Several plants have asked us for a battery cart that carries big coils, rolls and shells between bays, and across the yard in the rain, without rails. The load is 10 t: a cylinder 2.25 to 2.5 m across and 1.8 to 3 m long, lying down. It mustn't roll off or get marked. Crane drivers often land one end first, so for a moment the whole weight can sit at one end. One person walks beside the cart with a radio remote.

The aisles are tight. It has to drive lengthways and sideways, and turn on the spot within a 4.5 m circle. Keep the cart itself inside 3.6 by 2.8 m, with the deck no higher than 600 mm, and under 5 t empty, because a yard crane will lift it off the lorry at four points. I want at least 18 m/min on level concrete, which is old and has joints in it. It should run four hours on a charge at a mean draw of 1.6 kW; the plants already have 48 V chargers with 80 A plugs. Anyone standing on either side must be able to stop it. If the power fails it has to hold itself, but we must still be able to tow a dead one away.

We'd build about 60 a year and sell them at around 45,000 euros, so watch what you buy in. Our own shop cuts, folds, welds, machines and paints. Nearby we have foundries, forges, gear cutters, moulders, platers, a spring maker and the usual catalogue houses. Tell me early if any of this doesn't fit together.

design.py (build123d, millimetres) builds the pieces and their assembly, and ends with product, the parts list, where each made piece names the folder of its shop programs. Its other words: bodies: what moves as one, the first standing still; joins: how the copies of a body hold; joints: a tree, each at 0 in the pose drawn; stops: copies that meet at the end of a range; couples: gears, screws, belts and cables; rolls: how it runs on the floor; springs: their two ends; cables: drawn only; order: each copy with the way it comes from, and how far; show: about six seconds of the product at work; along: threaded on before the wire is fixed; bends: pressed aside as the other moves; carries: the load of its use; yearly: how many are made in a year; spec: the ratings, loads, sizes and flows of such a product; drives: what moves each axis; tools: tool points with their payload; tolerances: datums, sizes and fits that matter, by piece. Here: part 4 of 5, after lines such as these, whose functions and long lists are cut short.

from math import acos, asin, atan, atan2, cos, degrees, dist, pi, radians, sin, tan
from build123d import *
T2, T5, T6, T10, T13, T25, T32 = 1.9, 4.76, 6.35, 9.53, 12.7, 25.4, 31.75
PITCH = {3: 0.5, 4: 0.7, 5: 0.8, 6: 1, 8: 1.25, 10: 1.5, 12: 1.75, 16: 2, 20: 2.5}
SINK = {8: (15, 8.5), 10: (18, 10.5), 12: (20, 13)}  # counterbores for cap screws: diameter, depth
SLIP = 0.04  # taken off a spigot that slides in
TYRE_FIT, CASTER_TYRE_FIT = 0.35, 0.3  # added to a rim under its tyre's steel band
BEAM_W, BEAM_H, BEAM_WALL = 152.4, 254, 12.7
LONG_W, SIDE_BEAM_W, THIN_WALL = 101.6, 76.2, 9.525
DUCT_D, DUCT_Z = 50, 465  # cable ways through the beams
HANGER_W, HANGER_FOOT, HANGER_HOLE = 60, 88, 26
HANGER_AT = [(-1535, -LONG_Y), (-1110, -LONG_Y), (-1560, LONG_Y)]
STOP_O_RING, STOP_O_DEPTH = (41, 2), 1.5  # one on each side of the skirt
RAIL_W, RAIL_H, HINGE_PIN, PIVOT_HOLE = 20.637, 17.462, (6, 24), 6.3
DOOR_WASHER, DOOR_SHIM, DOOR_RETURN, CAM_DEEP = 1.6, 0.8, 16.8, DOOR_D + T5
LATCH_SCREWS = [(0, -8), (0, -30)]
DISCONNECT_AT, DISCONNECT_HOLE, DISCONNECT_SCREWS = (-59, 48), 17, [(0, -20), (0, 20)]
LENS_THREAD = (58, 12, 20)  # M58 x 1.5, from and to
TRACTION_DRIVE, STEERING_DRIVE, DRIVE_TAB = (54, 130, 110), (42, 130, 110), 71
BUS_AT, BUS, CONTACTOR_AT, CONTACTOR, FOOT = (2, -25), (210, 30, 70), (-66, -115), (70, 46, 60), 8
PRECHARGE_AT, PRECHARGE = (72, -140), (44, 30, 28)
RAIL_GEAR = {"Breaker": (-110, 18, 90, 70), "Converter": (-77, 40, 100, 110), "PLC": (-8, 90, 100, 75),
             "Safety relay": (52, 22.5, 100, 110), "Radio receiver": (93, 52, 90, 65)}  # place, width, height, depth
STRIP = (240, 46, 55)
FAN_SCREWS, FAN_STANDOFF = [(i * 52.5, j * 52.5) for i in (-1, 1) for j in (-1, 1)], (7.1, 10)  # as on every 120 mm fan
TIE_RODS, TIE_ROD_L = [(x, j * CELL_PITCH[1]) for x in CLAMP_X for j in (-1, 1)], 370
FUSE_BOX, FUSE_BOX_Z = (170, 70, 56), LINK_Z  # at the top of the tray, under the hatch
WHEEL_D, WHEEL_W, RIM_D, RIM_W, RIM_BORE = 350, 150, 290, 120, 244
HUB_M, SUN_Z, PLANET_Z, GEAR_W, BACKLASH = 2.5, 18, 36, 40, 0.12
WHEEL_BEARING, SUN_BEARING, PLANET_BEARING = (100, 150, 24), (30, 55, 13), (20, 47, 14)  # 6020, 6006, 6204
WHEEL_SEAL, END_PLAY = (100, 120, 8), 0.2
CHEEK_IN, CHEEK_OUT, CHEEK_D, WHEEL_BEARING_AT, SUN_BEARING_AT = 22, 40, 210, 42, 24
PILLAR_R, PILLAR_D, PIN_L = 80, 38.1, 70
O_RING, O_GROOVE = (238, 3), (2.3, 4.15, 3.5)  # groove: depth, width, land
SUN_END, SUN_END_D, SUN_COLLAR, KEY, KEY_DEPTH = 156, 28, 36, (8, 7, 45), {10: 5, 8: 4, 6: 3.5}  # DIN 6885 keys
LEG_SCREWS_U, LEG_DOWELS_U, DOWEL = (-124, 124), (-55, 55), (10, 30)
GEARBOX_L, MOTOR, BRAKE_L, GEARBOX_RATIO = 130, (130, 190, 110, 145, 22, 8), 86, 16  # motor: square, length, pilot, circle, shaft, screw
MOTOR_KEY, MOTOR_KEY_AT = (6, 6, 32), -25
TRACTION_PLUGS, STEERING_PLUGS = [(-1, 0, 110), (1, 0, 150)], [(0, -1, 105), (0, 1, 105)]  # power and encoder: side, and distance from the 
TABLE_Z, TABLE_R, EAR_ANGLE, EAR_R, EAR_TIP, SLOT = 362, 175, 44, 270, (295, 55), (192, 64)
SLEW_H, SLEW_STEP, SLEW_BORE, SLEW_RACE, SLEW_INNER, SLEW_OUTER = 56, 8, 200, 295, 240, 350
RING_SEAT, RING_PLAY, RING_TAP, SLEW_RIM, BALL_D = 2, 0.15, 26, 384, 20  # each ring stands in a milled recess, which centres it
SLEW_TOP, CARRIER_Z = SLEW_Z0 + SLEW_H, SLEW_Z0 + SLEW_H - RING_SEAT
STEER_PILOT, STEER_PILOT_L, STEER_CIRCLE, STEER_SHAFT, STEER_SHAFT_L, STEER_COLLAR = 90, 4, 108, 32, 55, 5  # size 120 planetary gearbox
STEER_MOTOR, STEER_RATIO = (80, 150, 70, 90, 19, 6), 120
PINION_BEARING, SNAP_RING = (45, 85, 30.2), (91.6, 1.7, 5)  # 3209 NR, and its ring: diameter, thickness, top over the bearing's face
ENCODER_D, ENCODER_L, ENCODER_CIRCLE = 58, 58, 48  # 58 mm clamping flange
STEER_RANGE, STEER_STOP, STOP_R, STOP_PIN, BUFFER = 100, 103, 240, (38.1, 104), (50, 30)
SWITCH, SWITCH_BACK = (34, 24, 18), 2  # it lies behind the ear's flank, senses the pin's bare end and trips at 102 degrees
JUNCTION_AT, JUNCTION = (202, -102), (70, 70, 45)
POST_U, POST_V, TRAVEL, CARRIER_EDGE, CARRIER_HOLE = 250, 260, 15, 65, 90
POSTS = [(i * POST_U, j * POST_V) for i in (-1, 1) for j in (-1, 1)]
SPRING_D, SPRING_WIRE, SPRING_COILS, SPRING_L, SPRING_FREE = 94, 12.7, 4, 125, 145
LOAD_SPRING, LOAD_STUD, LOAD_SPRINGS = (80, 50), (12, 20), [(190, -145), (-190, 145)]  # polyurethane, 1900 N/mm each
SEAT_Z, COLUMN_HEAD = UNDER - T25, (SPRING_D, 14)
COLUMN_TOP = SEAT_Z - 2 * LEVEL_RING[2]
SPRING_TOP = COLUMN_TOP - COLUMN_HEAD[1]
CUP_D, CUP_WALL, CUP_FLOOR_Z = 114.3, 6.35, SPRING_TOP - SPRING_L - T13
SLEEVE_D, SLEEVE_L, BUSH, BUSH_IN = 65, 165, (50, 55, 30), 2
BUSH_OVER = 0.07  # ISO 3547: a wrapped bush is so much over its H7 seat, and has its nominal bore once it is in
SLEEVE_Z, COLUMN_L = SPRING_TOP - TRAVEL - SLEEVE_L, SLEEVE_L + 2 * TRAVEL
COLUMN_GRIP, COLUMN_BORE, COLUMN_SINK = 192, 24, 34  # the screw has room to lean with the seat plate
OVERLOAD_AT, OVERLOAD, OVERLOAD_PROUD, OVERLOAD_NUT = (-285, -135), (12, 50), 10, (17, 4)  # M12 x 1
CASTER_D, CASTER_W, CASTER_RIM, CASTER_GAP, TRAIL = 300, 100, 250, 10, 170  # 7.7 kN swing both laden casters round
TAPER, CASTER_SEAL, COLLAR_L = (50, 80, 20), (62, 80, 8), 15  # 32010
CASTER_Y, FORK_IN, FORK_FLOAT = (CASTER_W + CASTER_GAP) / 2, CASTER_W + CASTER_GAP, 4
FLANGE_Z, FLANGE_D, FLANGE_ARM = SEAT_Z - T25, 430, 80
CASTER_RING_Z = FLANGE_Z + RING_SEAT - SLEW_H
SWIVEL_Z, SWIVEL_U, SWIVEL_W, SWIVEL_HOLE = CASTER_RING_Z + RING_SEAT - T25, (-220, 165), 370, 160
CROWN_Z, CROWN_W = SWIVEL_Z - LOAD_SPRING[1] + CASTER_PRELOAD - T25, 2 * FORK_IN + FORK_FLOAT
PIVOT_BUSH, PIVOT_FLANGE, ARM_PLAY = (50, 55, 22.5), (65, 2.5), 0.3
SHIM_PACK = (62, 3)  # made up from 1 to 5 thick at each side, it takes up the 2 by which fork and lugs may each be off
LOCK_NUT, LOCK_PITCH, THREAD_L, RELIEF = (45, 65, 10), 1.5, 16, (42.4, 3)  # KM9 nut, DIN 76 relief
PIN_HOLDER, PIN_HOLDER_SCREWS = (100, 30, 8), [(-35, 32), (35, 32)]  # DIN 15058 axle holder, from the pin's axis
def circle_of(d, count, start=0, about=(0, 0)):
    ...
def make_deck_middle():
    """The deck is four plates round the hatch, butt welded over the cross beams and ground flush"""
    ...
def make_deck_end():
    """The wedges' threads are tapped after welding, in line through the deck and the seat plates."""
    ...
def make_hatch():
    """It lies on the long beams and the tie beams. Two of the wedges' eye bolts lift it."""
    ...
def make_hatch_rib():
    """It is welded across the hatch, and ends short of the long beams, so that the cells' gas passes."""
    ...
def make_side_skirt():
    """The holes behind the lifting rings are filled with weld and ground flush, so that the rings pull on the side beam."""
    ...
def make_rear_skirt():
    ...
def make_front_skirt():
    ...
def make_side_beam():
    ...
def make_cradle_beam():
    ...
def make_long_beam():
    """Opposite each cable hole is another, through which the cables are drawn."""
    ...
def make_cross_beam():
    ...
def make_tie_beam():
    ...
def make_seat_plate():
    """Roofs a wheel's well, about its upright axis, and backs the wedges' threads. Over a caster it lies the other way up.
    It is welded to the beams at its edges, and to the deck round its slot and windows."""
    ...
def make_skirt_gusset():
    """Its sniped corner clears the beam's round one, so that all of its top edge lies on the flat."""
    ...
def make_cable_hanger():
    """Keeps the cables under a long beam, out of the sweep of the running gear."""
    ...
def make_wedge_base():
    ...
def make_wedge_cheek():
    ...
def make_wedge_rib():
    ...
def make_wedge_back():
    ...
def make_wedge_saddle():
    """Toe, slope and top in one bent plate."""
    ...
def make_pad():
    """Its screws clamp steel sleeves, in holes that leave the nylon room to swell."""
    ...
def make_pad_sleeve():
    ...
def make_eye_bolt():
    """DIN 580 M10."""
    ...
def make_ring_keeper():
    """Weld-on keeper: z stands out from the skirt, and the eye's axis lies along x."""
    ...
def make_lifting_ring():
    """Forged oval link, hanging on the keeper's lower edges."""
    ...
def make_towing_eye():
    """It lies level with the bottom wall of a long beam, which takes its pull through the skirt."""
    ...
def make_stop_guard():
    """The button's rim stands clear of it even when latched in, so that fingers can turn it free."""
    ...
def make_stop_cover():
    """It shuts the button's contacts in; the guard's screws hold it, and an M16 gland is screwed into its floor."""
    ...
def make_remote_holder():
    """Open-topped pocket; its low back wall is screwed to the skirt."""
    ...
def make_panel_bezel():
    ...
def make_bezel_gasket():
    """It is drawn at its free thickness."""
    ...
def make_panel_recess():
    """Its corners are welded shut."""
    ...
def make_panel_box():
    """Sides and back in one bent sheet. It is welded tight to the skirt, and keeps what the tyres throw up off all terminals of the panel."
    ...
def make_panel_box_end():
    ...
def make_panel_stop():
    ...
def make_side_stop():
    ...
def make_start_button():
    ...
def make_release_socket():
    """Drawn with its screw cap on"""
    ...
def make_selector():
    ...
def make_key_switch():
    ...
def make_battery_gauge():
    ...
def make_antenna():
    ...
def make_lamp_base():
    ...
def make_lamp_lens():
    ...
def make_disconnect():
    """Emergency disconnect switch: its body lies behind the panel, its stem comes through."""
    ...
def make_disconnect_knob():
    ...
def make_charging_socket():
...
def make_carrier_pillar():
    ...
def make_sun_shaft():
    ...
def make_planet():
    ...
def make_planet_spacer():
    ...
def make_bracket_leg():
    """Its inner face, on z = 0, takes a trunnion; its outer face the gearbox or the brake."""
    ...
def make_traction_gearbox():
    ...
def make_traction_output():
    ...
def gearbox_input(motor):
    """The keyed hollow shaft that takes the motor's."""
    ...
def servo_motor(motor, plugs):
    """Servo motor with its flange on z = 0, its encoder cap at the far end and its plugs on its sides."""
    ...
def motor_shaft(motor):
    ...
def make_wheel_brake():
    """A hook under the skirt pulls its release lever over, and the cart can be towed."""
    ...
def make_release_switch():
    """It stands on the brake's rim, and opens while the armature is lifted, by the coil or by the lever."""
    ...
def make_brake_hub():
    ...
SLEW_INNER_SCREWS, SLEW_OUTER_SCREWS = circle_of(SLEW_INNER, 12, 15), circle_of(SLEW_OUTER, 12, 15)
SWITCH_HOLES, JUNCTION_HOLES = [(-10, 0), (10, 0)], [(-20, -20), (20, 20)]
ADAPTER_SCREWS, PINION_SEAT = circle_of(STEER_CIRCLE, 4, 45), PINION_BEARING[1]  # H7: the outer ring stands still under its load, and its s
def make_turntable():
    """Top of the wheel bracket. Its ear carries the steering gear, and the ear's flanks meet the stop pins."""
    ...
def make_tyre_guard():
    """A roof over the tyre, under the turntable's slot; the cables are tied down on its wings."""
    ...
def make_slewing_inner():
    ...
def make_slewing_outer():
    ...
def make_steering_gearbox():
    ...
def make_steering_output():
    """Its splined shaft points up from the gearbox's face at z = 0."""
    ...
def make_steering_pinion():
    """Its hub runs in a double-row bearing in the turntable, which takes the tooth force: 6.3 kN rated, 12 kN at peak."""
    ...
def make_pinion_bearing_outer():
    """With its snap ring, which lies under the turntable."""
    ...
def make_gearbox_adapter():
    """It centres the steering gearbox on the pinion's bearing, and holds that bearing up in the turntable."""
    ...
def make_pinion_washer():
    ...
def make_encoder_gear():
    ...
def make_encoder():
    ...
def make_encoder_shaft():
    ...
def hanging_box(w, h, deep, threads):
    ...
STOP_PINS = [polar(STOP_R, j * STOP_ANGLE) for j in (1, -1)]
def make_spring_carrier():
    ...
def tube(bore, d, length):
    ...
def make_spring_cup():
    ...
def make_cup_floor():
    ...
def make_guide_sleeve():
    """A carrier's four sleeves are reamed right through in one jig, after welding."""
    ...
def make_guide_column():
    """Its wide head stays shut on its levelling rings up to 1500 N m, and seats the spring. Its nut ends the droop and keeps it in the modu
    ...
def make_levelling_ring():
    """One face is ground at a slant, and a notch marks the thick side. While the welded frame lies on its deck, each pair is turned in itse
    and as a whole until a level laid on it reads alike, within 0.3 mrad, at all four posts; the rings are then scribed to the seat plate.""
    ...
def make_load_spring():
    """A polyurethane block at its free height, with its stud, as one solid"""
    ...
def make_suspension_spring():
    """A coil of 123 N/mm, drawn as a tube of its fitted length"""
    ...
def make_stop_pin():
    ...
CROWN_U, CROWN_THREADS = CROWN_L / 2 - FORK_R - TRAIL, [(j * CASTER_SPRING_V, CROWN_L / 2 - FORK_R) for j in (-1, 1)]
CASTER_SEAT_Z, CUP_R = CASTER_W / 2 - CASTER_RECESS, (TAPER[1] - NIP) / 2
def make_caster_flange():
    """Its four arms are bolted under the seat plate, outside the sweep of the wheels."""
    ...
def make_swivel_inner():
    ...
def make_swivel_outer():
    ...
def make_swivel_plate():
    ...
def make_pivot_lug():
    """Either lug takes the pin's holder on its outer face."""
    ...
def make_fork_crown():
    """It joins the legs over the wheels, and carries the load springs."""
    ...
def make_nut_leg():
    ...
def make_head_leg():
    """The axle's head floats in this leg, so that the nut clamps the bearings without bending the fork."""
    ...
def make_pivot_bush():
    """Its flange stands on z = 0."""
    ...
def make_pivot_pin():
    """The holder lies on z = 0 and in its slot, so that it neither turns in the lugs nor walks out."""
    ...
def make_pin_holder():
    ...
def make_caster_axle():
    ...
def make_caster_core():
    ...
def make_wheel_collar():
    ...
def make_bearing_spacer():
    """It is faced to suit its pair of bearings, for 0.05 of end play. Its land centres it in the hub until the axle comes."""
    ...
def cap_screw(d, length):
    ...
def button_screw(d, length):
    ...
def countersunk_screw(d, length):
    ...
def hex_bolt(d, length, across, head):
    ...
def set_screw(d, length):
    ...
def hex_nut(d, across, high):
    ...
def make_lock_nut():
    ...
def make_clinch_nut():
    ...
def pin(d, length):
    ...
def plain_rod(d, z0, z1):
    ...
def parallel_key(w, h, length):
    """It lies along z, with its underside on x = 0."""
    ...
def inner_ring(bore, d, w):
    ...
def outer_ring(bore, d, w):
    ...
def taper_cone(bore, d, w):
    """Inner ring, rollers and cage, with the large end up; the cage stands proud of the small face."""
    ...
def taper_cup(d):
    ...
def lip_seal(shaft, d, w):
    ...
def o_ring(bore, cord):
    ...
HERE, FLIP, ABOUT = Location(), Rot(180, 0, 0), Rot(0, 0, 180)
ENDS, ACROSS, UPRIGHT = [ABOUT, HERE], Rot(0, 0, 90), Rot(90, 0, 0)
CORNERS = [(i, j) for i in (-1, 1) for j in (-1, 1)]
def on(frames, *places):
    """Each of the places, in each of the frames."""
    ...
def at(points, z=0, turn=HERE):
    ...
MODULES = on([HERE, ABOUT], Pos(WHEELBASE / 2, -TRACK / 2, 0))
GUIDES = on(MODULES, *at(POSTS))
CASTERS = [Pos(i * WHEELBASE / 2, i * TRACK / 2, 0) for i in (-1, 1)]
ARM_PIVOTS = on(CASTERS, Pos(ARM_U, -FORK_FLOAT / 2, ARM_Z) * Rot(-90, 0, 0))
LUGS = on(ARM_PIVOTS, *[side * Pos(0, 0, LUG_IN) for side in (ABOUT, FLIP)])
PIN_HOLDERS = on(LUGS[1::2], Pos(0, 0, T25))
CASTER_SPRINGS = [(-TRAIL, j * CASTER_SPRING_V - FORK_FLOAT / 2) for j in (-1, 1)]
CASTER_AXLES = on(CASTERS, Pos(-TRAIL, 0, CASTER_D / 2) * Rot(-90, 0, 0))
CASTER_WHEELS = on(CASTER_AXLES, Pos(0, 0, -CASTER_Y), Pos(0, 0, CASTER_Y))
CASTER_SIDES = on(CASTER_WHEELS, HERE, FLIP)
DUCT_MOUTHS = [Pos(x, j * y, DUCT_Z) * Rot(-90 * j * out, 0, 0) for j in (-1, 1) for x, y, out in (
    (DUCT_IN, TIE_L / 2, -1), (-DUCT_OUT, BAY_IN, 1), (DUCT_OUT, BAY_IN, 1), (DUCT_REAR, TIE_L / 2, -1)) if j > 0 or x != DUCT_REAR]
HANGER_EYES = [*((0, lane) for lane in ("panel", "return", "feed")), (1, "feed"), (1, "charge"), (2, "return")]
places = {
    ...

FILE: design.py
    "Carrier grommet": on(MODULES, Pos(0, 0, CARRIER_Z + T25)),
    "Overload switch": on(MODULES, Pos(*OVERLOAD_AT, CARRIER_Z + T25 + OVERLOAD_PROUD)),
    "Overload switch nut": on(MODULES, Pos(*OVERLOAD_AT, CARRIER_Z + T25), Pos(*OVERLOAD_AT, CARRIER_Z) * FLIP),
    "Stop pin": on(MODULES, *at(STOP_PINS, CARRIER_Z - STOP_PIN[1])),
    "Stop buffer": on(MODULES, *at(STOP_PINS, TABLE_Z + 2)),
    "Spring cup": on(GUIDES, Pos(0, 0, CUP_FLOOR_Z)),
    "Cup floor": on(GUIDES, Pos(0, 0, CUP_FLOOR_Z)),
    "Guide sleeve": on(GUIDES, Pos(0, 0, SLEEVE_Z)),
    "Guide bush": on(GUIDES, Pos(0, 0, SLEEVE_Z + BUSH_IN), Pos(0, 0, SLEEVE_Z + SLEEVE_L - BUSH_IN - BUSH[2])),
    "Suspension spring": on(GUIDES, Pos(0, 0, SPRING_TOP - SPRING_L)),
    "Load spring": on(MODULES, *at(LOAD_SPRINGS, CARRIER_Z + T25)) + on(CASTERS, *at(CASTER_SPRINGS, CROWN_Z + T25)),
    "Guide column": on(GUIDES, Pos(0, 0, SPRING_TOP) * FLIP),
    "Levelling ring": on(GUIDES, Pos(0, 0, COLUMN_TOP), Pos(0, 0, SEAT_Z) * Rot(0, 180, 0)),
    "Column nut, thread lock": on(GUIDES, Pos(0, 0, SPRING_TOP - COLUMN_L - LOCK_NUT[2])),
    "Column screw, thread lock": on(GUIDES, Pos(0, 0, COLUMN_TOP - COLUMN_GRIP) * FLIP),

    "Caster flange": on(CASTERS, Pos(0, 0, FLANGE_Z)),
    "Swivel ring inner": on(CASTERS, Pos(0, 0, CASTER_RING_Z)),
    "Swivel ring outer": on(CASTERS, Pos(0, 0, CASTER_RING_Z)),
    "Swivel ring screw": on(CASTERS, *at(SLEW_OUTER_SCREWS, CASTER_RING_Z + SLEW_STEP + SINK[12][1], FLIP)),
    "Swivel plate": on(CASTERS, Pos(0, 0, SWIVEL_Z)),
    "Swivel plate screw": on(CASTERS, *at(SLEW_INNER_SCREWS, SWIVEL_Z, FLIP)),
    "Pivot lug": LUGS,
    "Fork crown": on(CASTERS, Pos(CROWN_U, -FORK_FLOAT / 2, CROWN_Z) * ACROSS),
    "Nut leg": on(CASTERS, Pos(-TRAIL, FORK_IN + T25, CASTER_D / 2) * UPRIGHT),

    "Head leg": on(CASTERS, Pos(-TRAIL, -FORK_IN - FORK_FLOAT, CASTER_D / 2) * UPRIGHT),
    "Pivot bush": on(ARM_PIVOTS, *[side * Pos(0, 0, CROWN_W / 2 + T25) for side in (HERE, FLIP)]),
    "Pivot shim": on(LUGS, FLIP),
    "Pivot pin": PIN_HOLDERS,
    "Pin holder": PIN_HOLDERS,
    "Pin holder screw, thread lock": on(PIN_HOLDERS, *at(PIN_HOLDER_SCREWS, PIN_HOLDER[2])),
    "Caster core": CASTER_WHEELS,
    "Caster tyre": CASTER_WHEELS,
    "Bearing spacer": CASTER_WHEELS,
    "Caster bearing cone": on(CASTER_SIDES, Pos(0, 0, CASTER_SEAT_Z)),
    "Caster bearing cup": on(CASTER_SIDES, Pos(0, 0, CASTER_SEAT_Z)),
    "Caster seal": on(CASTER_SIDES, Pos(0, 0, CASTER_W / 2 - C - CASTER_SEAL[2])),
    "Wheel collar": on(CASTER_SIDES, Pos(0, 0, CASTER_SEAT_Z + TAPER[2])),
    "Caster axle": on(CASTER_AXLES, Pos(0, 0, -FORK_IN)),
    "Axle nut, thread lock": on(CASTER_AXLES, Pos(0, 0, FORK_IN + T25)),
    "Caster screw, thread lock": on(CASTERS, *at(POSTS, FLANGE_Z, FLIP)),
}


def lay(name, piece):
    return [place * piece for place in places[name]]


if __name__ == "__main__":
    assembly = Compound(children=[
        *lay("Deck middle", make_deck_middle()),  # Deck middle
        *lay("Deck end", make_deck_end()),  # Deck end
        *lay("Deck plug, thread lock", set_screw(16, 12)),  # Deck plug, thread lock
        *lay("Hatch", make_hatch()),  # Hatch
        *lay("Hatch rib", make_hatch_rib()),  # Hatch rib
        *lay("Hatch screw, thread lock", countersunk_screw(12, 30)),  # Hatch screw, thread lock
        *lay("Long beam", make_long_beam()),  # Long beam
        *lay("Cradle beam", make_cradle_beam()),  # Cradle beam
        *lay("Tie beam", make_tie_beam()),  # Tie beam
        *lay("Cross beam", make_cross_beam()),  # Cross beam
        *lay("Side beam", make_side_beam()),  # Side beam
        *lay("Seat plate", make_seat_plate()),  # Seat plate
        *lay("Side skirt", make_side_skirt()),  # Side skirt
        *lay("Front skirt", make_front_skirt()),  # Front skirt
        *lay("Rear skirt", make_rear_skirt()),  # Rear skirt
        *lay("Skirt gusset", make_skirt_gusset()),  # Skirt gusset
        *lay("Ring keeper", make_ring_keeper()),  # Ring keeper
        *lay("Lifting ring", make_lifting_ring()),  # Lifting ring
        *lay("Towing eye", make_towing_eye()),  # Towing eye
        *lay("Beam grommet", grommet(DUCT_D, 40, THIN_WALL)),  # Beam grommet
        *lay("Well grommet", grommet(DUCT_D, 40, BEAM_WALL)),  # Well grommet
        *lay("Cable hanger", make_cable_hanger()),  # Cable hanger
        *lay("Hanger grommet", grommet(HANGER_HOLE, 16, T6)),  # Hanger grommet
        *lay("Wedge base", make_wedge_base()),  # Wedge base
        *lay("Wedge rib", make_wedge_rib()),  # Wedge rib
        *lay("Wedge cheek", make_wedge_cheek()),  # Wedge cheek
        *lay("Wedge saddle", make_wedge_saddle()),  # Wedge saddle
        *lay("Wedge back", make_wedge_back()),  # Wedge back
        *lay("Pad", make_pad()),  # Pad
        *lay("Pad sleeve", make_pad_sleeve()),  # Pad sleeve
        *lay("Pad screw", button_screw(6, 16)),  # Pad screw
        *lay("Eye bolt", make_eye_bolt()),  # Eye bolt
        *lay("Wedge washer", tube(17, 30, 3)),  # Wedge washer
        *lay("Wedge bolt, thread lock", hex_bolt(16, 35, 24, 10)),  # Wedge bolt, thread lock
        *lay("Stop guard", make_stop_guard()),  # Stop guard
        *lay("Side stop button", make_side_stop()),  # Side stop button
        *lay("Side stop nut", hex_nut(22, 27, 4)),  # Side stop nut
        *lay("Stop cover", make_stop_cover()),  # Stop cover
        *lay("Stop O-ring", o_ring(*STOP_O_RING)),  # Stop O-ring
        *lay("Stop gland", cable_gland(16)),  # Stop gland
        *lay("Stop guard screw, thread lock", cap_screw(4, 25)),  # Stop guard screw, thread lock
        *lay("Antenna", make_antenna()),  # Antenna
        *lay("Antenna nut", hex_nut(22, 27, 4)),  # Antenna nut
        *lay("Warning lamp", make_lamp_base()),  # Warning lamp
        *lay("Lamp lens", make_lamp_lens()),  # Lamp lens
        *lay("Lamp nut", hex_nut(22, 27, 4)),  # Lamp nut
        *lay("Remote holder", make_remote_holder()),  # Remote holder
        *lay("Holder nut", make_clinch_nut()),  # Holder nut
        *lay("Holder screw", cap_screw(6, 12)),  # Holder screw
        *lay("Panel box", make_panel_box()),  # Panel box
        *lay("Panel box end", make_panel_box_end()),  # Panel box end
        *lay("Box power gland", cable_gland(25)),  # Box power gland
        *lay("Box power gland nut", hex_nut(25, 32, 5)),  # Box power gland nut
        *lay("Box signal gland", cable_gland(16)),  # Box signal gland
        *lay("Box signal gland nut", hex_nut(16, 22, 5)),  # Box signal gland nut
        *lay("Breather", make_breather()),  # Breather
        *lay("Breather nut", hex_nut(12, 17, 5)),  # Breather nut
        *lay("Bezel gasket", make_bezel_gasket()),  # Bezel gasket
        *lay("Panel bezel", make_panel_bezel()),  # Panel bezel
        *lay("Panel recess", make_panel_recess()),  # Panel recess
        *lay("Bezel screw, thread lock", button_screw(5, 10)),  # Bezel screw, thread lock
        *lay("Charging socket", make_charging_socket()),  # Charging socket
        *lay("Disconnect switch", make_disconnect()),  # Disconnect switch
        *lay("Disconnect knob", make_disconnect_knob()),  # Disconnect knob
        *lay("Disconnect screw, thread lock", button_screw(5, 10)),  # Disconnect screw, thread lock
        *lay("Key switch", make_key_switch()),  # Key switch
        *lay("Selector switch", make_selector()),  # Selector switch
        *lay("Emergency stop button", make_panel_stop()),  # Emergency stop button
        *lay("Start button", make_start_button()),  # Start button
        *lay("Release socket", make_release_socket()),  # Release socket
        *lay("Button nut", hex_nut(22, 27, 4)),  # Button nut
        *lay("Battery gauge", make_battery_gauge()),  # Battery gauge
        *lay("Gauge nut", tube(52, 62, 6)),  # Gauge nut
        *lay("Cabinet shell", make_cabinet_shell()),  # Cabinet shell
        *lay("Cabinet side", make_cabinet_side()),  # Cabinet side
        *lay("Filter standoff", tube(4, *FAN_STANDOFF)),  # Filter standoff
        *lay("Air filter", make_air_filter()),  # Air filter
        *lay("Cabinet fan", make_fan()),  # Cabinet fan
        *lay("Fan screw, nylon patch", cap_screw(4, 35)),  # Fan screw, nylon patch
        *lay("Filter screw, nylon patch", cap_screw(4, 10)),  # Filter screw, nylon patch
        *lay("Cabinet frame", make_cabinet_frame()),  # Cabinet frame
        *lay("Door rail", make_door_rail()),  # Door rail
        *lay("Seal frame", make_seal_frame()),  # Seal frame
        *lay("Plate standoff", tube(6, 8.7, 12)),  # Plate standoff
        *lay("Large gland", cable_gland(25)),  # Large gland
        *lay("Large gland nut", hex_nut(25, 32, 5)),  # Large gland nut
        *lay("Small gland", cable_gland(16)),  # Small gland
        *lay("Small gland nut", hex_nut(16, 22, 5)),  # Small gland nut
        *lay("Cabinet screw, thread lock", cap_screw(8, 12)),  # Cabinet screw, thread lock
        *lay("Power plate", make_power_plate()),  # Power plate
        *lay("Traction drive", servo_drive(*TRACTION_DRIVE)),  # Traction drive
        *lay("Steering drive", servo_drive(*STEERING_DRIVE)),  # Steering drive
        *lay("Distribution block", footed_box(*BUS)),  # Distribution block
        *lay("Main contactor", footed_box(*CONTACTOR)),  # Main contactor
        *lay("Precharge unit", footed_box(*PRECHARGE)),  # Precharge unit
        *lay("Switchgear screw, thread lock", cap_screw(4, 8)),  # Switchgear screw, thread lock
        *lay("Control plate", make_control_plate()),  # Control plate
        *lay("Mounting rail", make_din_rail()),  # Mounting rail
        *lay("Rail screw, thread lock", cap_screw(4, 6)),  # Rail screw, thread lock
        *lay("Breaker", rail_module(*RAIL_GEAR["Breaker"][1:])),  # Breaker
        *lay("Converter", rail_module(*RAIL_GEAR["Converter"][1:])),  # Converter
        *lay("PLC", rail_module(*RAIL_GEAR["PLC"][1:])),  # PLC
        *lay("Safety relay", rail_module(*RAIL_GEAR["Safety relay"][1:])),  # Safety relay
        *lay("Radio receiver", rail_module(*RAIL_GEAR["Radio receiver"][1:])),  # Radio receiver
        *lay("Terminal strip", rail_module(*STRIP)),  # Terminal strip
        *lay("Board standoff", tube(3, 4.2, 10)),  # Board standoff
        *lay("Brake board", make_brake_board()),  # Brake board
        *lay("Board screw, thread lock", cap_screw(3, 8)),  # Board screw, thread lock
        *lay("Plate screw, thread lock", cap_screw(6, 12)),  # Plate screw, thread lock
        *lay("Left door", make_left_door()),  # Left door
        *lay("Right door", make_right_door()),  # Right door
        *lay("Door lip", make_door_lip()),  # Door lip
        *lay("Door gasket", make_door_gasket()),  # Door gasket
        *lay("Latch body", make_latch_body()),  # Latch body
        *lay("Latch screw, thread lock", cap_screw(4, 6)),  # Latch screw, thread lock
        *lay("Latch handle", make_latch_handle()),  # Latch handle
        *lay("Latch cam", make_latch_cam()),  # Latch cam
        *lay("Cam screw, thread lock", button_screw(5, 8)),  # Cam screw, thread lock
        *lay("Door washer", tube(6.4, 12, DOOR_WASHER)),  # Door washer
        *lay("Door shim", tube(6.4, 12, DOOR_SHIM)),  # Door shim
        *lay("Hinge pin", tube(3.6, *HINGE_PIN)),  # Hinge pin
        *lay("Battery tray", make_battery_tray()),  # Battery tray
        *lay("Tray end", make_tray_end()),  # Tray end
        *lay("Lead grommet", grommet(HANGER_HOLE, 16, T6)),  # Lead grommet
        *lay("Cell grid", make_cell_grid()),  # Cell grid
        *lay("Cell packing", make_cell_packing()),  # Cell packing
        *lay("Battery cell", make_cell()),  # Battery cell
        *lay("Pole cap", make_pole_cap()),  # Pole cap
        *lay("Cell clamp", make_cell_clamp()),  # Cell clamp
        *lay("Tie rod", plain_rod(10, -TIE_ROD_L, 0)),  # Tie rod
        *lay("Tie rod nut", hex_nut(10, 16, 8.4)),  # Tie rod nut
        *lay("Fuse box", footed_box(*FUSE_BOX, 6)),  # Fuse box
        *lay("Fuse box screw, thread lock", cap_screw(6, 10)),  # Fuse box screw, thread lock
        *lay("Tray screw, thread lock", cap_screw(12, 20)),  # Tray screw, thread lock
        *lay("Planet carrier", make_planet_carrier()),  # Planet carrier
        *lay("Carrier pillar", make_carrier_pillar()),  # Carrier pillar
        *lay("Pillar screw, thread lock", cap_screw(10, 25)),  # Pillar screw, thread lock
        *lay("Planet pin", pin(PLANET_BEARING[0] - SLIP / 2, PIN_L)),  # Planet pin
        *lay("Planet shim", tube(PLANET_BEARING[0], 28, CHEEK_IN - GEAR_W / 2)),  # Planet shim
        *lay("Planet spacer", make_planet_spacer()),  # Planet spacer
        *lay("Planet", make_planet()),  # Planet
        *lay("Planet bearing inner", inner_ring(*PLANET_BEARING)),  # Planet bearing inner
        *lay("Planet bearing outer", outer_ring(*PLANET_BEARING)),  # Planet bearing outer
        *lay("Sun shaft", make_sun_shaft()),  # Sun shaft
        *lay("Sun bearing inner", inner_ring(*SUN_BEARING)),  # Sun bearing inner
        *lay("Sun bearing outer", outer_ring(*SUN_BEARING)),  # Sun bearing outer
        *lay("Sun key", parallel_key(*KEY)),  # Sun key
        *lay("Wheel core", make_wheel_core()),  # Wheel core
        *lay("Drive tyre", tyre(WHEEL_D, RIM_D + TYRE_FIT, WHEEL_W)),  # Drive tyre
        *lay("Wheel bearing inner", inner_ring(*WHEEL_BEARING)),  # Wheel bearing inner
        *lay("Wheel bearing outer", outer_ring(*WHEEL_BEARING)),  # Wheel bearing outer
        *lay("Hub cover", make_hub_cover()),  # Hub cover
        *lay("Cover O-ring", o_ring(*O_RING)),  # Cover O-ring
        *lay("Hub seal", lip_seal(*WHEEL_SEAL)),  # Hub seal
        *lay("Cover screw, thread lock", cap_screw(8, 20)),  # Cover screw, thread lock
        *lay("Grease plug, thread lock", cap_screw(8, 12)),  # Grease plug, thread lock
        *lay("Bracket leg", make_bracket_leg()),  # Bracket leg
        *lay("Trunnion screw, thread lock", cap_screw(12, 30)),  # Trunnion screw, thread lock
        *lay("Leg dowel", pin(*DOWEL)),  # Leg dowel
        *lay("Turntable", make_turntable()),  # Turntable
        *lay("Tyre guard", make_tyre_guard()),  # Tyre guard
        *lay("Guard screw, thread lock", button_screw(5, 8)),  # Guard screw, thread lock
        *lay("Leg screw, thread lock", cap_screw(12, 55)),  # Leg screw, thread lock
        *lay("Traction gearbox", make_traction_gearbox()),  # Traction gearbox
        *lay("Traction gearbox output", make_traction_output()),  # Traction gearbox output
        *lay("Traction gearbox input", gearbox_input(MOTOR)),  # Traction gearbox input
        *lay("Flange screw", cap_screw(10, 30)),  # Flange screw
        *lay("Traction motor", servo_motor(MOTOR, TRACTION_PLUGS)),  # Traction motor
        *lay("Traction motor shaft", motor_shaft(MOTOR)),  # Traction motor shaft
        *lay("Traction motor key", parallel_key(*MOTOR_KEY)),  # Traction motor key
        *lay("Traction motor screw", cap_screw(8, 25)),  # Traction motor screw
        *lay("Wheel brake", make_wheel_brake()),  # Wheel brake
        *lay("Wheel brake hub", make_brake_hub()),  # Wheel brake hub
        *lay("Brake release switch", make_release_switch()),  # Brake release switch
        *lay("Steering gearbox", make_steering_gearbox()),  # Steering gearbox
        *lay("Steering gearbox output", make_steering_output()),  # Steering gearbox output
        *lay("Steering gearbox input", gearbox_input(STEER_MOTOR)),  # Steering gearbox input
        *lay("Steering gearbox screw", cap_screw(8, 45)),  # Steering gearbox screw
        *lay("Steering motor", servo_motor(STEER_MOTOR, STEERING_PLUGS)),  # Steering motor
        *lay("Steering motor shaft", motor_shaft(STEER_MOTOR)),  # Steering motor shaft
        *lay("Steering motor key", parallel_key(*MOTOR_KEY)),  # Steering motor key
        *lay("Steering motor screw", cap_screw(6, 25)),  # Steering motor screw
        *lay("Gearbox adapter", make_gearbox_adapter()),  # Gearbox adapter
        *lay("Pinion bearing inner", inner_ring(*PINION_BEARING)),  # Pinion bearing inner
        *lay("Pinion bearing outer", make_pinion_bearing_outer()),  # Pinion bearing outer
        *lay("Steering pinion", make_steering_pinion()),  # Steering pinion
        *lay("Pinion washer", make_pinion_washer()),  # Pinion washer
        *lay("Pinion screw, thread lock", cap_screw(12, 25)),  # Pinion screw, thread lock
        *lay("Steering encoder", make_encoder()),  # Steering encoder
        *lay("Encoder screw", cap_screw(4, 16)),  # Encoder screw
        *lay("Steering encoder shaft", make_encoder_shaft()),  # Steering encoder shaft
        *lay("Encoder gear", make_encoder_gear()),  # Encoder gear
        *lay("Encoder set screw, thread lock", set_screw(4, 8)),  # Encoder set screw, thread lock
        *lay("Limit switch", hanging_box(*SWITCH, SWITCH_HOLES)),  # Limit switch
        *lay("Junction box", hanging_box(*JUNCTION, JUNCTION_HOLES)),  # Junction box
        *lay("Sensor screw", cap_screw(4, 30)),  # Sensor screw
        *lay("Slewing ring inner", make_slewing_inner()),  # Slewing ring inner
        *lay("Slewing ring outer", make_slewing_outer()),  # Slewing ring outer
        *lay("Inner ring screw", cap_screw(12, 55)),  # Inner ring screw
        *lay("Outer ring screw", hex_bolt(12, 45, 18, 7.5)),  # Outer ring screw
        *lay("Spring carrier", make_spring_carrier()),  # Spring carrier
        *lay("Carrier grommet", grommet(CARRIER_HOLE, 70, T25)),  # Carrier grommet
        *lay("Overload switch", plain_rod(OVERLOAD[0], -OVERLOAD[1], 0)),  # Overload switch
        *lay("Overload switch nut", hex_nut(OVERLOAD[0], *OVERLOAD_NUT)),  # Overload switch nut
        *lay("Stop pin", make_stop_pin()),  # Stop pin
        *lay("Stop buffer", tube(STOP_PIN[0] + 0.1, *BUFFER)),  # Stop buffer
        *lay("Spring cup", make_spring_cup()),  # Spring cup
        *lay("Cup floor", make_cup_floor()),  # Cup floor
        *lay("Guide sleeve", make_guide_sleeve()),  # Guide sleeve
        *lay("Guide bush", tube(BUSH[0], BUSH[1] + BUSH_OVER, BUSH[2])),  # Guide bush
        *lay("Suspension spring", make_suspension_spring()),  # Suspension spring
        *lay("Load spring", make_load_spring()),  # Load spring
        *lay("Guide column", make_guide_column()),  # Guide column
        *lay("Levelling ring", make_levelling_ring()),  # Levelling ring
        *lay("Column nut, thread lock", make_lock_nut()),  # Column nut, thread lock
        *lay("Column screw, thread lock", cap_screw(20, 220)),  # Column screw, thread lock
        *lay("Caster flange", make_caster_flange()),  # Caster flange
        *lay("Swivel ring inner", make_swivel_inner()),  # Swivel ring inner
        *lay("Swivel ring outer", make_swivel_outer()),  # Swivel ring outer
        *lay("Swivel ring screw", cap_screw(12, 55)),  # Swivel ring screw
        *lay("Swivel plate", make_swivel_plate()),  # Swivel plate
        *lay("Swivel plate screw", cap_screw(12, 45)),  # Swivel plate screw
        *lay("Pivot lug", make_pivot_lug()),  # Pivot lug
        *lay("Fork crown", make_fork_crown()),  # Fork crown
        *lay("Nut leg", make_nut_leg()),  # Nut leg
        *lay("Head leg", make_head_leg()),  # Head leg
        *lay("Pivot bush", make_pivot_bush()),  # Pivot bush
        *lay("Pivot shim", tube(PIVOT_BUSH[0], *SHIM_PACK)),  # Pivot shim
        *lay("Pivot pin", make_pivot_pin()),  # Pivot pin
        *lay("Pin holder", make_pin_holder()),  # Pin holder
        *lay("Pin holder screw, thread lock", hex_bolt(12, 25, 18, 7.5)),  # Pin holder screw, thread lock
        *lay("Caster core", make_caster_core()),  # Caster core
        *lay("Caster tyre", tyre(CASTER_D, CASTER_RIM + CASTER_TYRE_FIT, CASTER_W)),  # Caster tyre
        *lay("Bearing spacer", make_bearing_spacer()),  # Bearing spacer
        *lay("Caster bearing cone", taper_cone(*TAPER)),  # Caster bearing cone
        *lay("Caster bearing cup", taper_cup(TAPER[1])),  # Caster bearing cup
        *lay("Caster seal", lip_seal(*CASTER_SEAL)),  # Caster seal
        *lay("Wheel collar", make_wheel_collar()),  # Wheel collar
        *lay("Caster axle", make_caster_axle()),  # Caster axle
        *lay("Axle nut, thread lock", make_lock_nut()),  # Axle nut, thread lock
        *lay("Caster screw, thread lock", cap_screw(20, 50)),  # Caster screw, thread lock
    ])


# ---------------------------------------------------------------- the product

def copies(*names):
    return [f"{name}-{i + 1}" for name in names for i in range(len(places[name]))]


def share(k, of, *names):
    """The copies that belong to the k-th of so many like units."""
    return [f"{name}-{(k - 1) * n + i + 1}" for name in names for n in [len(places[name]) // of] for i in range(n)]


def joined(kind, name, other):
    """Each copy of a piece, joined to the copy of the other piece in its own unit."""
    many = len(places[name]) // len(places[other])
    return [[f"{name}-{i + 1}", f"{other}-{i // many + 1}", kind] for i in range(len(places[name]))]


def spot(frame, x=0, y=0, z=0):
    return list((frame * Pos(x, y, z)).position)


def way(frame, x=0, y=0, z=1):
    return [round(b - a, 6) for a, b in zip(spot(frame), spot(frame, x, y, z))]


def put(names, side=None, travel=60):
    return {"put": listed(names), **({"from": side, "travel": travel} if side else {})}


def steer_in(names, *moves):
    return {"put": listed(names), "path": [[length * v for v in side] for side, length in moves]}


def group(name, side, travel, *steps):
    return [{"group": name, "steps": list(steps)}, put("@" + name, side, travel)]


def listed(names):
    return [names] if isinstance(names, str) else list(names)


def made(names, material, finish):
    return {name: {"folder": name.lower().replace(" ", "_"), "material": material, "finish": finish} for name in listed(names)}


def bought(names, what, finish=None, grams=None, threads=None, material=None):
    extra = {"finish": finish, "grams": grams, "threads": threads, "material": material}
    return {name: {"bought": what, **{key: value for key, value in extra.items() if value}} for name in listed(names)}


def tapped(points, d, z0, z1, pitch=None, male=False):
    return [{"male": male, "d": d, "pitch": pitch or PITCH[d], "from": [x, y, z0], "to": [x, y, z1]} for x, y in points]


MIDDLE, ABOVE, BELOW, AHEAD, BEHIND, FAR, NEAR = [(0, 0)], [0, 0, 1], [0, 0, -1], [-1, 0, 0], [1, 0, 0], [0, 1, 0], [0, -1, 0]
BARREL, BARREL_NUT = tapped(MIDDLE, 22, 0, -20, 1.5, True), tapped(MIDDLE, 22, 0, 4, 1.5)
S235, S355, DC01, C45, CASE_STEEL, IRON = "mild steel S235", "structural steel S355", "steel DC01", "steel C45", "case-hardening steel 16MnCr5", "ductile iron"
YELLOW, PALE, GREY, WHITE, BLACK, BLACKENED = "#f7b500 paint", "#d6d7d4 paint", "#61747e paint", "#dfe1e6 paint", "#1c1c1e paint", "blackened steel"
RED, DARK, TREAD = "#d9121b plastic", "black plastic", "#c8681e plastic"
TRACTION_GEARBOX = "planetary gearbox 16:1, size 120, 260 N m, B5 flange, hollow output 28"
STEERING_GEARBOX = "planetary gearbox 120:1, size 120, 400 N m, splined shaft DIN 5480 W32"
TRACTION_MOTOR = "servo motor 48 V 1500 W 9.5 N m 1500 rpm with encoder"
STEERING_MOTOR = "servo motor 48 V 750 W 2.4 N m 3000 rpm with encoder and 3 N m holding brake"
WHEEL_BRAKE = "spring-applied brake 24 V 60 W 150 N m, with latching hand release and release switch, NC"
SLEWING_RING = "four-point ball slewing bearing 200 x 416 x 56, sealed, 102 outer teeth of module 4"
SWIVEL_RING = "four-point ball slewing bearing 200 x 384 x 56, sealed, with grease nipples"
LAMP = "LED warning lamp with buzzer 24 V 4 W, IP65"
ENCODER = "multi-turn absolute encoder 58 mm, clamping flange, shaft 10 x 20, 24 V, CANopen"
DOUBLE_ROW = "double-row angular contact ball bearing 3209-2RS NR, 45 x 85 x 30.2, with snap ring"

STANDARD = {
    "Pad screw": "ISO7380 M6x16", "Wedge washer": "ISO7089 M16", "Wedge bolt, thread lock": "ISO4017 M16x35", "Holder nut": "CLINCH M6",
    "Holder screw": "ISO4762 M6x12", "Bezel screw, thread lock": "ISO7380 M5x10", "Disconnect screw, thread lock": "ISO7380 M5x10",
    "Plate standoff": "STANDOFF M6x12", "Cabinet screw, thread lock": "ISO4762 M8x12", "Switchgear screw, thread lock": "ISO4762 M4x8",
    "Rail screw, thread lock": "ISO4762 M4x6", "Board standoff": "STANDOFF M3x10", "Board screw, thread lock": "ISO4762 M3x8",
    "Plate screw, thread lock": "ISO4762 M6x12", "Stop guard screw, thread lock": "ISO4762 M4x25", "Latch screw, thread lock": "ISO4762 M4x6",
    "Cam screw, thread lock": "ISO7380 M5x8", "Door washer": "NYLON M6", "Guard screw, thread lock": "ISO7380 M5x8", "Tie rod": "ROD M10x370",
    "Tie rod nut": "ISO4032 M10", "Fuse box screw, thread lock": "ISO4762 M6x10", "Tray screw, thread lock": "ISO4762 M12x20",
    "Pillar screw, thread lock": "ISO4762 M10x25", "Grease plug, thread lock": "ISO4762 M8x12", "Cover screw, thread lock": "ISO4762 M8x20",
    "Trunnion screw, thread lock": "ISO4762 M12x30", "Leg dowel": "ISO2338 10x30", "Leg screw, thread lock": "ISO4762 M12x55",
    "Flange screw": "ISO4762 M10x30", "Traction motor screw": "ISO4762 M8x25", "Steering gearbox screw": "ISO4762 M8x45",
    "Steering motor screw": "ISO4762 M6x25", "Pinion screw, thread lock": "ISO4762 M12x25", "Encoder set screw, thread lock": "ISO4026 M4x8",
    "Sensor screw": "ISO4762 M4x30", "Inner ring screw": "ISO4762 M12x55", "Outer ring screw": "ISO4017 M12x45",
    "Column screw, thread lock": "ISO4762 M20x220", "Swivel ring screw": "ISO4762 M12x55", "Swivel plate screw": "ISO4762 M12x45",
    "Caster screw, thread lock": "ISO4762 M20x50", "Hatch screw, thread lock": "ISO10642 M12x30", "Deck plug, thread lock": "ISO4026 M16x12",
    "Filter standoff": "STANDOFF M4x10", "Fan screw, nylon patch": "ISO4762 M4x35", "Filter screw, nylon patch": "ISO4762 M4x10",
    "Encoder screw": "ISO4762 M4x16", "Pin holder screw, thread lock": "ISO4017 M12x25", "Stop O-ring": "ORING 41x2",
}

pieces = {
    **made(("Deck middle", "Deck end", "Hatch", "Hatch rib"), S355, PALE),
    **made(("Long beam", "Cradle beam", "Tie beam", "Cross beam", "Side beam", "Seat plate", "Towing eye"), S355, YELLOW),
    **made(("Panel box", "Panel box end"), DC01, YELLOW),
    **made(("Side skirt", "Front skirt", "Rear skirt", "Skirt gusset", "Cable hanger"), S235, YELLOW),
    **made(("Wedge base", "Wedge rib", "Wedge cheek", "Wedge saddle", "Wedge back"), S235, GREY),
    **made(("Cabinet shell", "Cabinet side", "Cabinet frame", "Left door", "Right door", "Door lip"), DC01, WHITE),
    **made(("Door rail", "Seal frame"), S235, WHITE),
    **made(("Panel bezel", "Panel recess", "Latch cam"), "stainless steel 304", "stainless steel"),
    **made(("Power plate", "Control plate"), S235, "zinc steel"),
    **made("Tyre guard", "galvanised steel DX51D", "zinc steel"),
    **made(("Battery tray", "Tray end", "Cell grid"), S235, BLACK),
    **made("Cell packing", "foam", "black rubber"),
    **made("Bezel gasket", "rubber EPDM", "black rubber"),
    **made("Cell clamp", "phenolic laminate", "#6b3f22 plastic"),
    **made(("Bracket leg", "Turntable", "Spring carrier", "Stop pin", "Spring cup", "Cup floor", "Guide sleeve"), S355, BLACK),
    **made(("Caster flange", "Swivel plate", "Pivot lug", "Fork crown", "Nut leg", "Head leg"), S355, BLACK),
    **made(("Hub cover", "Caster core"), IRON, BLACK),
    **made(("Planet carrier", "Carrier pillar", "Planet spacer", "Encoder gear", "Gearbox adapter", "Wheel collar", "Bearing spacer"), C45, BLACKENED),
    **made(("Sun shaft", "Planet", "Steering pinion"), CASE_STEEL, "steel"),
    **made(("Wheel core", "Caster axle"), "alloy steel 42CrMo4", BLACKENED),
    **made(("Guide column", "Pivot pin"), C45, "chrome"),
    **made("Pinion washer", S355, "zinc steel"),
    **made("Levelling ring", "stainless steel 304", "stainless steel"),
    **made("Suspension spring", "spring steel", "#b3231c paint"),
    **made("Pad", "PA6", "#e6e4dc plastic"),
    **made("Pad sleeve", "free-cutting steel 11SMnPb30", "zinc steel"),
    **made("Stop guard", "aluminium 6061-T6", WHITE),
    **made("Stop cover", "aluminium 6061-T6", "aluminium"),
    **made("Remote holder", DC01, BLACK),
    **made("Brake board", "FR4", "green plastic"),

    **bought("Ring keeper", "weld-on lifting ring 4 t with keeper", YELLOW, 375, material=S355),
    **bought("Lifting ring", "weld-on lifting ring 4 t with keeper", YELLOW, 525, material="steel"),
    **bought("Eye bolt", "eye bolt DIN 580 M10", "zinc steel", 100, tapped(MIDDLE, 10, 0, -17, male=True), "steel"),
    **bought("Beam grommet", "rubber grommet 50 x 40 for a wall of 9.5", "black rubber", 18, material="rubber EPDM"),
    **bought("Well grommet", "rubber grommet 50 x 40 for a wall of 12.7", "black rubber", 20, material="rubber EPDM"),
    **bought("Door gasket", "hollow door seal 14 x 26, self-adhesive, joined to a ring", "black rubber", 160, material="rubber EPDM"),
    **bought("Pole cap", "insulating terminal cap for a 22 mm pole", "black rubber", 12, material="rubber EPDM"),
    **bought(("Hanger grommet", "Lead grommet"), "rubber grommet 26 x 16", "black rubber", 8, material="rubber EPDM"),
    **bought("Door shim", "nylon washer 6.4 x 12 x 0.8", "white plastic", 0.1, material="PA6"),
    **bought("Hinge pin", "spring pin ISO 8752 6 x 24", "stainless steel", 3, material="stainless spring steel 301"),
    **bought("Carrier grommet", "rubber grommet 90 x 70", "black rubber", 110, material="rubber EPDM"),
    **bought("Side stop button", "emergency stop button 22 mm, 60 mm head, 2 NC, 24 V 3 A, IP66", "#a30f16 plastic", 90, BARREL),
    **bought("Emergency stop button", "emergency stop button 22 mm, 40 mm head, 2 NC, 24 V 3 A, IP66", RED, 70, BARREL),
    **bought("Start button", "push button 22 mm, 1 NO, 24 V 3 A, IP66", "#1d3b2c plastic", 40, BARREL),
    **bought("Release socket", "2-pole panel socket 22 mm with screw cap, 24 V 5 A, IP66", DARK, 40, BARREL),
    **bought("Key switch", "key switch 22 mm, 2 NO, 48 V 6 A, IP66", "chrome", 70, BARREL),
    **bought("Selector switch", "selector switch 22 mm, 24 V 3 A, IP66", DARK, 45, BARREL),
    **bought("Battery gauge", "battery gauge 52 mm, 48 V", DARK, 90, tapped(MIDDLE, 52, 0, -20, 1.5, True)),
    **bought("Gauge nut", "panel nut M52 x 1.5", DARK, 10, tapped(MIDDLE, 52, 0, 6, 1.5)),
    **bought("Warning lamp", LAMP, DARK, 80, BARREL + tapped(MIDDLE, *LENS_THREAD, 1.5, True)),
    **bought("Lamp lens", LAMP, RED, 40, tapped(MIDDLE, *LENS_THREAD, 1.5)),
    **bought("Antenna", "low-profile vehicle antenna 433 MHz, M22, IP67", DARK, 150, BARREL),
    **bought(("Side stop nut", "Lamp nut", "Button nut", "Antenna nut"), "panel nut M22 x 1.5", DARK, 4, BARREL_NUT),
    **bought("Disconnect switch", "emergency disconnect switch 80 V 250 A", DARK, 520, tapped(DISCONNECT_SCREWS, 5, 0, -10) + tapped(MIDDLE, 8, 26, 36, male=True)),
    **bought("Disconnect knob", "mushroom knob 58 mm, M8", RED, 40, tapped(MIDDLE, 8, 0, 12)),
    **bought("Charging socket", "charging socket 2-pole 48 V 80 A with pilot contact, snap-in", DARK, 120, material="PA6"),
    **bought("Latch body", "flush panel latch 28 x 78, quarter turn", "chrome", 90, tapped(LATCH_SCREWS, 4, 0, 5)),
    **bought("Latch handle", "flush panel latch 28 x 78, quarter turn", "chrome", 45, tapped(MIDDLE, 5, 0.3 - CAM_DEEP - T2, 8 - CAM_DEEP)),
    **bought(("Large gland", "Box power gland"), "cable gland M25 x 1.5", DARK, 20, tapped(MIDDLE, 25, 0, -10, 1.5, True), "PA6"),

    **bought(("Large gland nut", "Box power gland nut"), "gland lock nut M25 x 1.5", DARK, 5, tapped(MIDDLE, 25, 0, 5, 1.5), "PA6"),
    **bought(("Small gland", "Box signal gland", "Stop gland"), "cable gland M16 x 1.5", DARK, 8, tapped(MIDDLE, 16, 0, -10, 1.5, True), "PA6"),
    **bought(("Small gland nut", "Box signal gland nut"), "gland lock nut M16 x 1.5", DARK, 2, tapped(MIDDLE, 16, 0, 5, 1.5), "PA6"),
    **bought("Breather", "pressure-equalising vent M12 x 1.5, IP66", DARK, 4, tapped(MIDDLE, 12, 0, -10, 1.5, True), "PA6"),
    **bought("Breather nut", "gland lock nut M12 x 1.5", DARK, 1, tapped(MIDDLE, 12, 0, 5, 1.5), "PA6"),
    **bought("Cabinet fan", "axial fan 120 x 120 x 25, 24 V 5 W, 150 m3/h, IP55", DARK, 170, material="PBT-GF30"),
    **bought("Air filter", "louvred air filter with mat for a 120 mm fan, IP54", DARK, 60, material="ABS"),
    **bought("Traction drive", "servo drive 48 V 40 A, 100 A peak, CANopen, STO", "#2a2d31 paint", 950),
    **bought("Steering drive", "servo drive 48 V 20 A, 60 A peak, CANopen, STO", "#2a2d31 paint", 700),
    **bought("Distribution block", "fused distribution block 2-pole 250 A", "light grey plastic", 700),
    **bought("Main contactor", "DC contactor 80 V 200 A with mirror contact, coil 24 V 12 W", DARK, 650),
    **bought("Precharge unit", "precharge relay 80 V 10 A with resistor 10 ohm 25 W, coil 24 V 2 W", DARK, 90),
    **bought("Fuse box", "sealed battery fuse-switch 2-pole, fuse 80 V 200 A, charging fuse 63 A", DARK, 600),
    **bought("Mounting rail", "DIN rail 35 x 7.5", "zinc steel", 80, material="steel"),
    **bought("Breaker", "DC circuit breaker 60 V 10 A", "light grey plastic", 120, material="PA6"),
    **bought("Converter", "DC-DC converter 48 V to 24 V, 240 W, with enable input", "light grey plastic", 700, material="PA6"),
    **bought("PLC", "PLC 24 V 8 W with CANopen", "#4a5560 plastic", 400, material="PA6"),
    **bought("Safety relay", "two-channel safety relay 24 V, 3 NO 8 A", "#f2c200 plastic", 200, material="PA6"),
    **bought("Radio receiver", "radio remote receiver 24 V with stop output", "#d9701a plastic", 250, material="PA6"),
    **bought("Terminal strip", "terminal strip, 46 two-level terminals 2.5 mm2", "light grey plastic", 600, material="PA6"),
    **bought("Battery cell", "sealed lead-acid battery cell 2 V 250 Ah", "#3f9b3a plastic", 16000, material="ABS"),

    **bought("Drive tyre", "press-on polyurethane tyre 350 x 150 x 290, 95 Shore A, steel band", TREAD, 12000),
    **bought("Caster tyre", "press-on polyurethane tyre 300 x 100 x 250, 95 Shore A, steel band", TREAD, 6000),
    **bought("Wheel bearing inner", "deep groove ball bearing 6020 C3, 100 x 150 x 24", "steel", 450),
    **bought("Wheel bearing outer", "deep groove ball bearing 6020 C3, 100 x 150 x 24", "steel", 800),
    **bought("Sun bearing inner", "deep groove ball bearing 6006-2RS, 30 x 55 x 13", "steel", 40),
    **bought("Sun bearing outer", "deep groove ball bearing 6006-2RS, 30 x 55 x 13", "steel", 80),
    **bought("Planet bearing inner", "deep groove ball bearing 6204 C3, 20 x 47 x 14", "steel", 35),
    **bought("Planet bearing outer", "deep groove ball bearing 6204 C3, 20 x 47 x 14", "steel", 70),
    **bought("Pinion bearing inner", DOUBLE_ROW, "steel", 240),
    **bought("Pinion bearing outer", DOUBLE_ROW, "steel", 420),
    **bought("Planet pin", "parallel pin ISO 2338 20 h8 x 70", "steel", 170, material="steel"),
    **bought("Caster bearing cone", "tapered roller bearing 32010, 50 x 80 x 20", "steel", 260),
    **bought("Caster bearing cup", "tapered roller bearing 32010, 50 x 80 x 20", "steel", 105),
    **bought("Swivel ring inner", SWIVEL_RING, BLACKENED, 13000, tapped(SLEW_INNER_SCREWS, 12, 0, RING_TAP)),
    **bought("Swivel ring outer", SWIVEL_RING, BLACKENED, 15500),
    **bought("Load spring", "polyurethane spring 80 x 50, 90 Shore A, 1900 N/mm, M12 stud", TREAD, 380, tapped(MIDDLE, LOAD_STUD[0], 0, -LOAD_STUD[1], male=True), "TPU"),
    **bought("Slewing ring inner", SLEWING_RING, BLACKENED, 12500),
    **bought("Slewing ring outer", SLEWING_RING, BLACKENED, 21500, tapped(SLEW_OUTER_SCREWS, 12, SLEW_H, SLEW_H - RING_TAP)),
    **bought("Hub seal", "radial shaft seal 100 x 120 x 8", "black rubber", 60, material="rubber NBR"),
    **bought("Caster seal", "radial shaft seal 62 x 80 x 8", "black rubber", 25, material="rubber NBR"),
    **bought("Cover O-ring", "ORING 238x3"),
    **bought("Guide bush", "wrapped bush 50 x 55 x 30, bronze backed, PTFE lined", "bronze", 100, material="phosphor bronze"),
    **bought("Pivot bush", "wrapped flanged bush 50 x 55 x 25, bronze backed, PTFE lined", "bronze", 105, material="phosphor bronze"),
    **bought("Stop buffer", "buffer sleeve 38 x 50 x 30", "black rubber", 30, material="rubber NBR"),
    **bought("Planet shim", "support washer DIN 988 20 x 28 x 2", "steel", 5),
    **bought("Sun key", "parallel key DIN 6885 A 8 x 7 x 45", "steel", 19),
    **bought("Pivot shim", "pack of shim rings DIN 988 50 x 62, 3 thick, made up to suit", "steel", 25, material="steel"),
    **bought("Pin holder", "axle holder DIN 15058 30 x 8 x 100", "zinc steel", 170, material="steel"),
    **bought(("Traction motor key", "Steering motor key"), "parallel key DIN 6885 A 6 x 6 x 32", "steel", 8),
    **bought(("Column nut, thread lock", "Axle nut, thread lock"), "shaft nut KM9, M45 x 1.5", "steel", 120,
             tapped(MIDDLE, LOCK_NUT[0], 0, LOCK_NUT[2], LOCK_PITCH)),
    **bought("Traction gearbox", TRACTION_GEARBOX, "aluminium", 7500, tapped(circle_of(MOTOR[3], 4, 45), MOTOR[5], GEARBOX_L, GEARBOX_L - 18)),
    **bought("Traction gearbox output", TRACTION_GEARBOX, "steel", 1500),
    **bought("Traction gearbox input", TRACTION_GEARBOX, "steel", 600),
    **bought("Traction motor", TRACTION_MOTOR, BLACK, 7000),
    **bought("Traction motor shaft", TRACTION_MOTOR, "steel", 2300),
    **bought("Wheel brake", WHEEL_BRAKE, "aluminium", 15500),
    **bought("Wheel brake hub", WHEEL_BRAKE, "steel", 800),
    **bought("Brake release switch", WHEEL_BRAKE, DARK, 30),
    **bought("Steering gearbox", STEERING_GEARBOX, "aluminium", 7500,
             tapped(ADAPTER_SCREWS, 8, 0, 16) + tapped(circle_of(STEER_MOTOR[3], 4, 45), STEER_MOTOR[5], GEARBOX_L, GEARBOX_L - 18)),
    **bought("Steering gearbox output", STEERING_GEARBOX, "steel", 1700, tapped(MIDDLE, 12, STEER_SHAFT_L, STEER_SHAFT_L - 28)),
    **bought("Steering gearbox input", STEERING_GEARBOX, "steel", 500),
    **bought("Steering motor", STEERING_MOTOR, BLACK, 2800),
    **bought("Steering motor shaft", STEERING_MOTOR, "steel", 700),
    **bought("Steering encoder", ENCODER, "aluminium", 350, tapped(circle_of(ENCODER_CIRCLE, 3), 4, 0, -8)),
    **bought("Steering encoder shaft", ENCODER, "stainless steel", 30),
    **bought("Limit switch", "inductive limit switch 24 V, NC, 12 mm range", "#d9701a plastic", 40, tapped(SWITCH_HOLES, 4, 0, -8)),
    **bought("Overload switch", "inductive switch M12 x 1, 24 V, NC, 8 mm range, IP67", "stainless steel", 30, tapped(MIDDLE, OVERLOAD[0], 0, -OVERLOAD[1], 1, True)),
    **bought("Overload switch nut", "sensor nut M12 x 1", "stainless steel", 4, tapped(MIDDLE, OVERLOAD[0], 0, OVERLOAD_NUT[1], 1)),
    **bought("Junction box", "junction box with eight M12 sockets, IP67", "light grey plastic", 300, tapped(JUNCTION_HOLES, 4, 0, -8)),
    **{name: {"bought": size} for name, size in STANDARD.items()},
}
for name in ("Wedge bolt, thread lock", "Wedge washer", "Pad screw", "Deck plug, thread lock"):
    pieces[name]["finish"] = BLACKENED

joins = [
    *([end, middle, "weld"] for end in copies("Deck end") for middle in copies("Deck middle")),
    *([f"{name}-{k}", deck, "weld"] for name in ("Long beam", "Side beam", "Side skirt") for k in (1, 2) for deck in (f"Deck middle-{k}", *copies("Deck end"))),
    *(j for name in ("Cradle beam", "Tie beam", "Cross beam", "Seat plate") for j in joined("weld", name, "Deck end")),
    *joined("weld", "Hatch rib", "Hatch"),
    *([beam, other, "weld"] for beam in copies("Cradle beam", "Tie beam") for other in copies("Long beam")),
    *([f"Cross beam-{n}", f"{other}-{(j + 3) // 2}", "weld"] for n, (_, j) in enumerate(CORNERS, 1) for other in ("Long beam", "Side beam")),
    *([seat, f"{other}-{k}", "weld"] for seat, k in zip(copies("Seat plate"), (2, 1, 1, 2)) for other in ("Long beam", "Side beam")),
    *([skirt, other, "weld"] for skirt in copies("Front skirt", "Rear skirt") for other in copies("Side skirt", "Long beam", "Side beam")),
    *([skirt, other, "weld"] for k, skirt in enumerate(copies("Front skirt", "Rear skirt"), 1) for other in share(k, 2, "Deck end", "Seat plate")),
    *([piece, "Front skirt-1", "weld"] for piece in copies("Panel box", "Panel box end")), *joined("weld", "Panel box end", "Panel box"),
    *joined("weld", "Side skirt", "Side beam"),
    *([gusset, f"{other}-{k}", "weld"] for k in (1, 2) for gusset in share(k, 3, "Skirt gusset") for other in ("Side skirt", "Side beam")),
    *([gusset, other, "weld"] for gusset, end, k in zip(share(3, 3, "Skirt gusset"), ("Front", "Front", "Rear", "Rear"), (1, 2, 2, 1))
      for other in (f"{end} skirt-1", f"Long beam-{k}")),
    *joined("weld", "Ring keeper", "Side skirt"),
    ["Towing eye-1", "Front skirt-1", "weld"], ["Towing eye-2", "Rear skirt-1", "weld"],
    *([grommet, f"Long beam-{1 + (mouth.position.Y > 0)}", "snap"] for grommet, mouth in zip(copies("Beam grommet"), DUCT_MOUTHS)),
    *([grommet, f"Cross beam-{n}", "snap"] for grommet, n in zip(copies("Well grommet"), (3, 3, 2, 2))),
    *([hanger, f"Long beam-{1 + (y > 0)}", "weld"] for hanger, (_, y) in zip(copies("Cable hanger"), HANGER_AT)),
    *([grommet, f"Cable hanger-{n + 1}", "snap"] for grommet, (n, _) in zip(copies("Hanger grommet"), HANGER_EYES)),
    *(j for name in ("Wedge rib", "Wedge cheek", "Wedge saddle", "Wedge back") for j in joined("weld", name, "Wedge base")),
    *(j for name in ("Wedge rib", "Wedge cheek", "Wedge back") for j in joined("weld", name, "Wedge saddle")),
    *joined("weld", "Wedge cheek", "Wedge back"),
    *joined("press", "Holder nut", "Remote holder"),
    ["Panel recess-1", "Panel bezel-1", "weld"], ["Charging socket-1", "Panel bezel-1", "snap"],
    *(j for name in ("Cabinet side", "Cabinet frame", "Door rail", "Seal frame") for j in joined("weld", name, "Cabinet shell")),
    *joined("weld", "Cabinet side", "Cabinet frame"), *joined("weld", "Cabinet side", "Seal frame"),
    *joined("press", "Plate standoff", "Cabinet shell"), *joined("press", "Filter standoff", "Cabinet side"), *joined("press", "Board standoff", "Control plate"),
    *([name + "-1", "Mounting rail-1", "snap"] for name in RAIL_GEAR), ["Terminal strip-1", "Mounting rail-2", "snap"],
    ["Door lip-1", "Left door-1", "weld"], ["Door gasket-1", "Left door-1", "glue"], ["Door gasket-2", "Right door-1", "glue"],
    *joined("press", "Hinge pin", "Door rail"),
    *joined("weld", "Tray end", "Battery tray"), ["Cell grid-1", "Battery tray-1", "weld"], *([grommet, "Tray end-1", "snap"] for grommet in copies("Lead grommet")),
    ["Cell packing-1", "Cell grid-1", "glue"], *joined("press", "Pole cap", "Battery cell"),
    *joined("press", "Drive tyre", "Wheel core"), *joined("press", "Hub seal", "Hub cover"),
    *joined("press", "Cover O-ring", "Hub cover"),  # it is stretched into its groove
    *joined("press", "Wheel bearing inner", "Planet carrier"),
    *joined("press", "Wheel bearing outer", "Hub cover"), *joined("press", "Planet bearing outer", "Planet"), *joined("press", "Sun bearing inner", "Sun shaft"),
    *joined("press", "Leg dowel", "Turntable"), *joined("press", "Pinion bearing inner", "Steering pinion"),
    *joined("weld", "Guide sleeve", "Cup floor"), *joined("weld", "Cup floor", "Spring cup"),
    *joined("weld", "Spring cup", "Spring carrier"), *joined("weld", "Stop pin", "Spring carrier"),
    *joined("press", "Guide bush", "Guide sleeve"), *joined("glue", "Stop buffer", "Stop pin"), *joined("snap", "Carrier grommet", "Spring carrier"),
    *joined("weld", "Pivot lug", "Swivel plate"), *joined("weld", "Nut leg", "Fork crown"), *joined("weld", "Head leg", "Fork crown"),
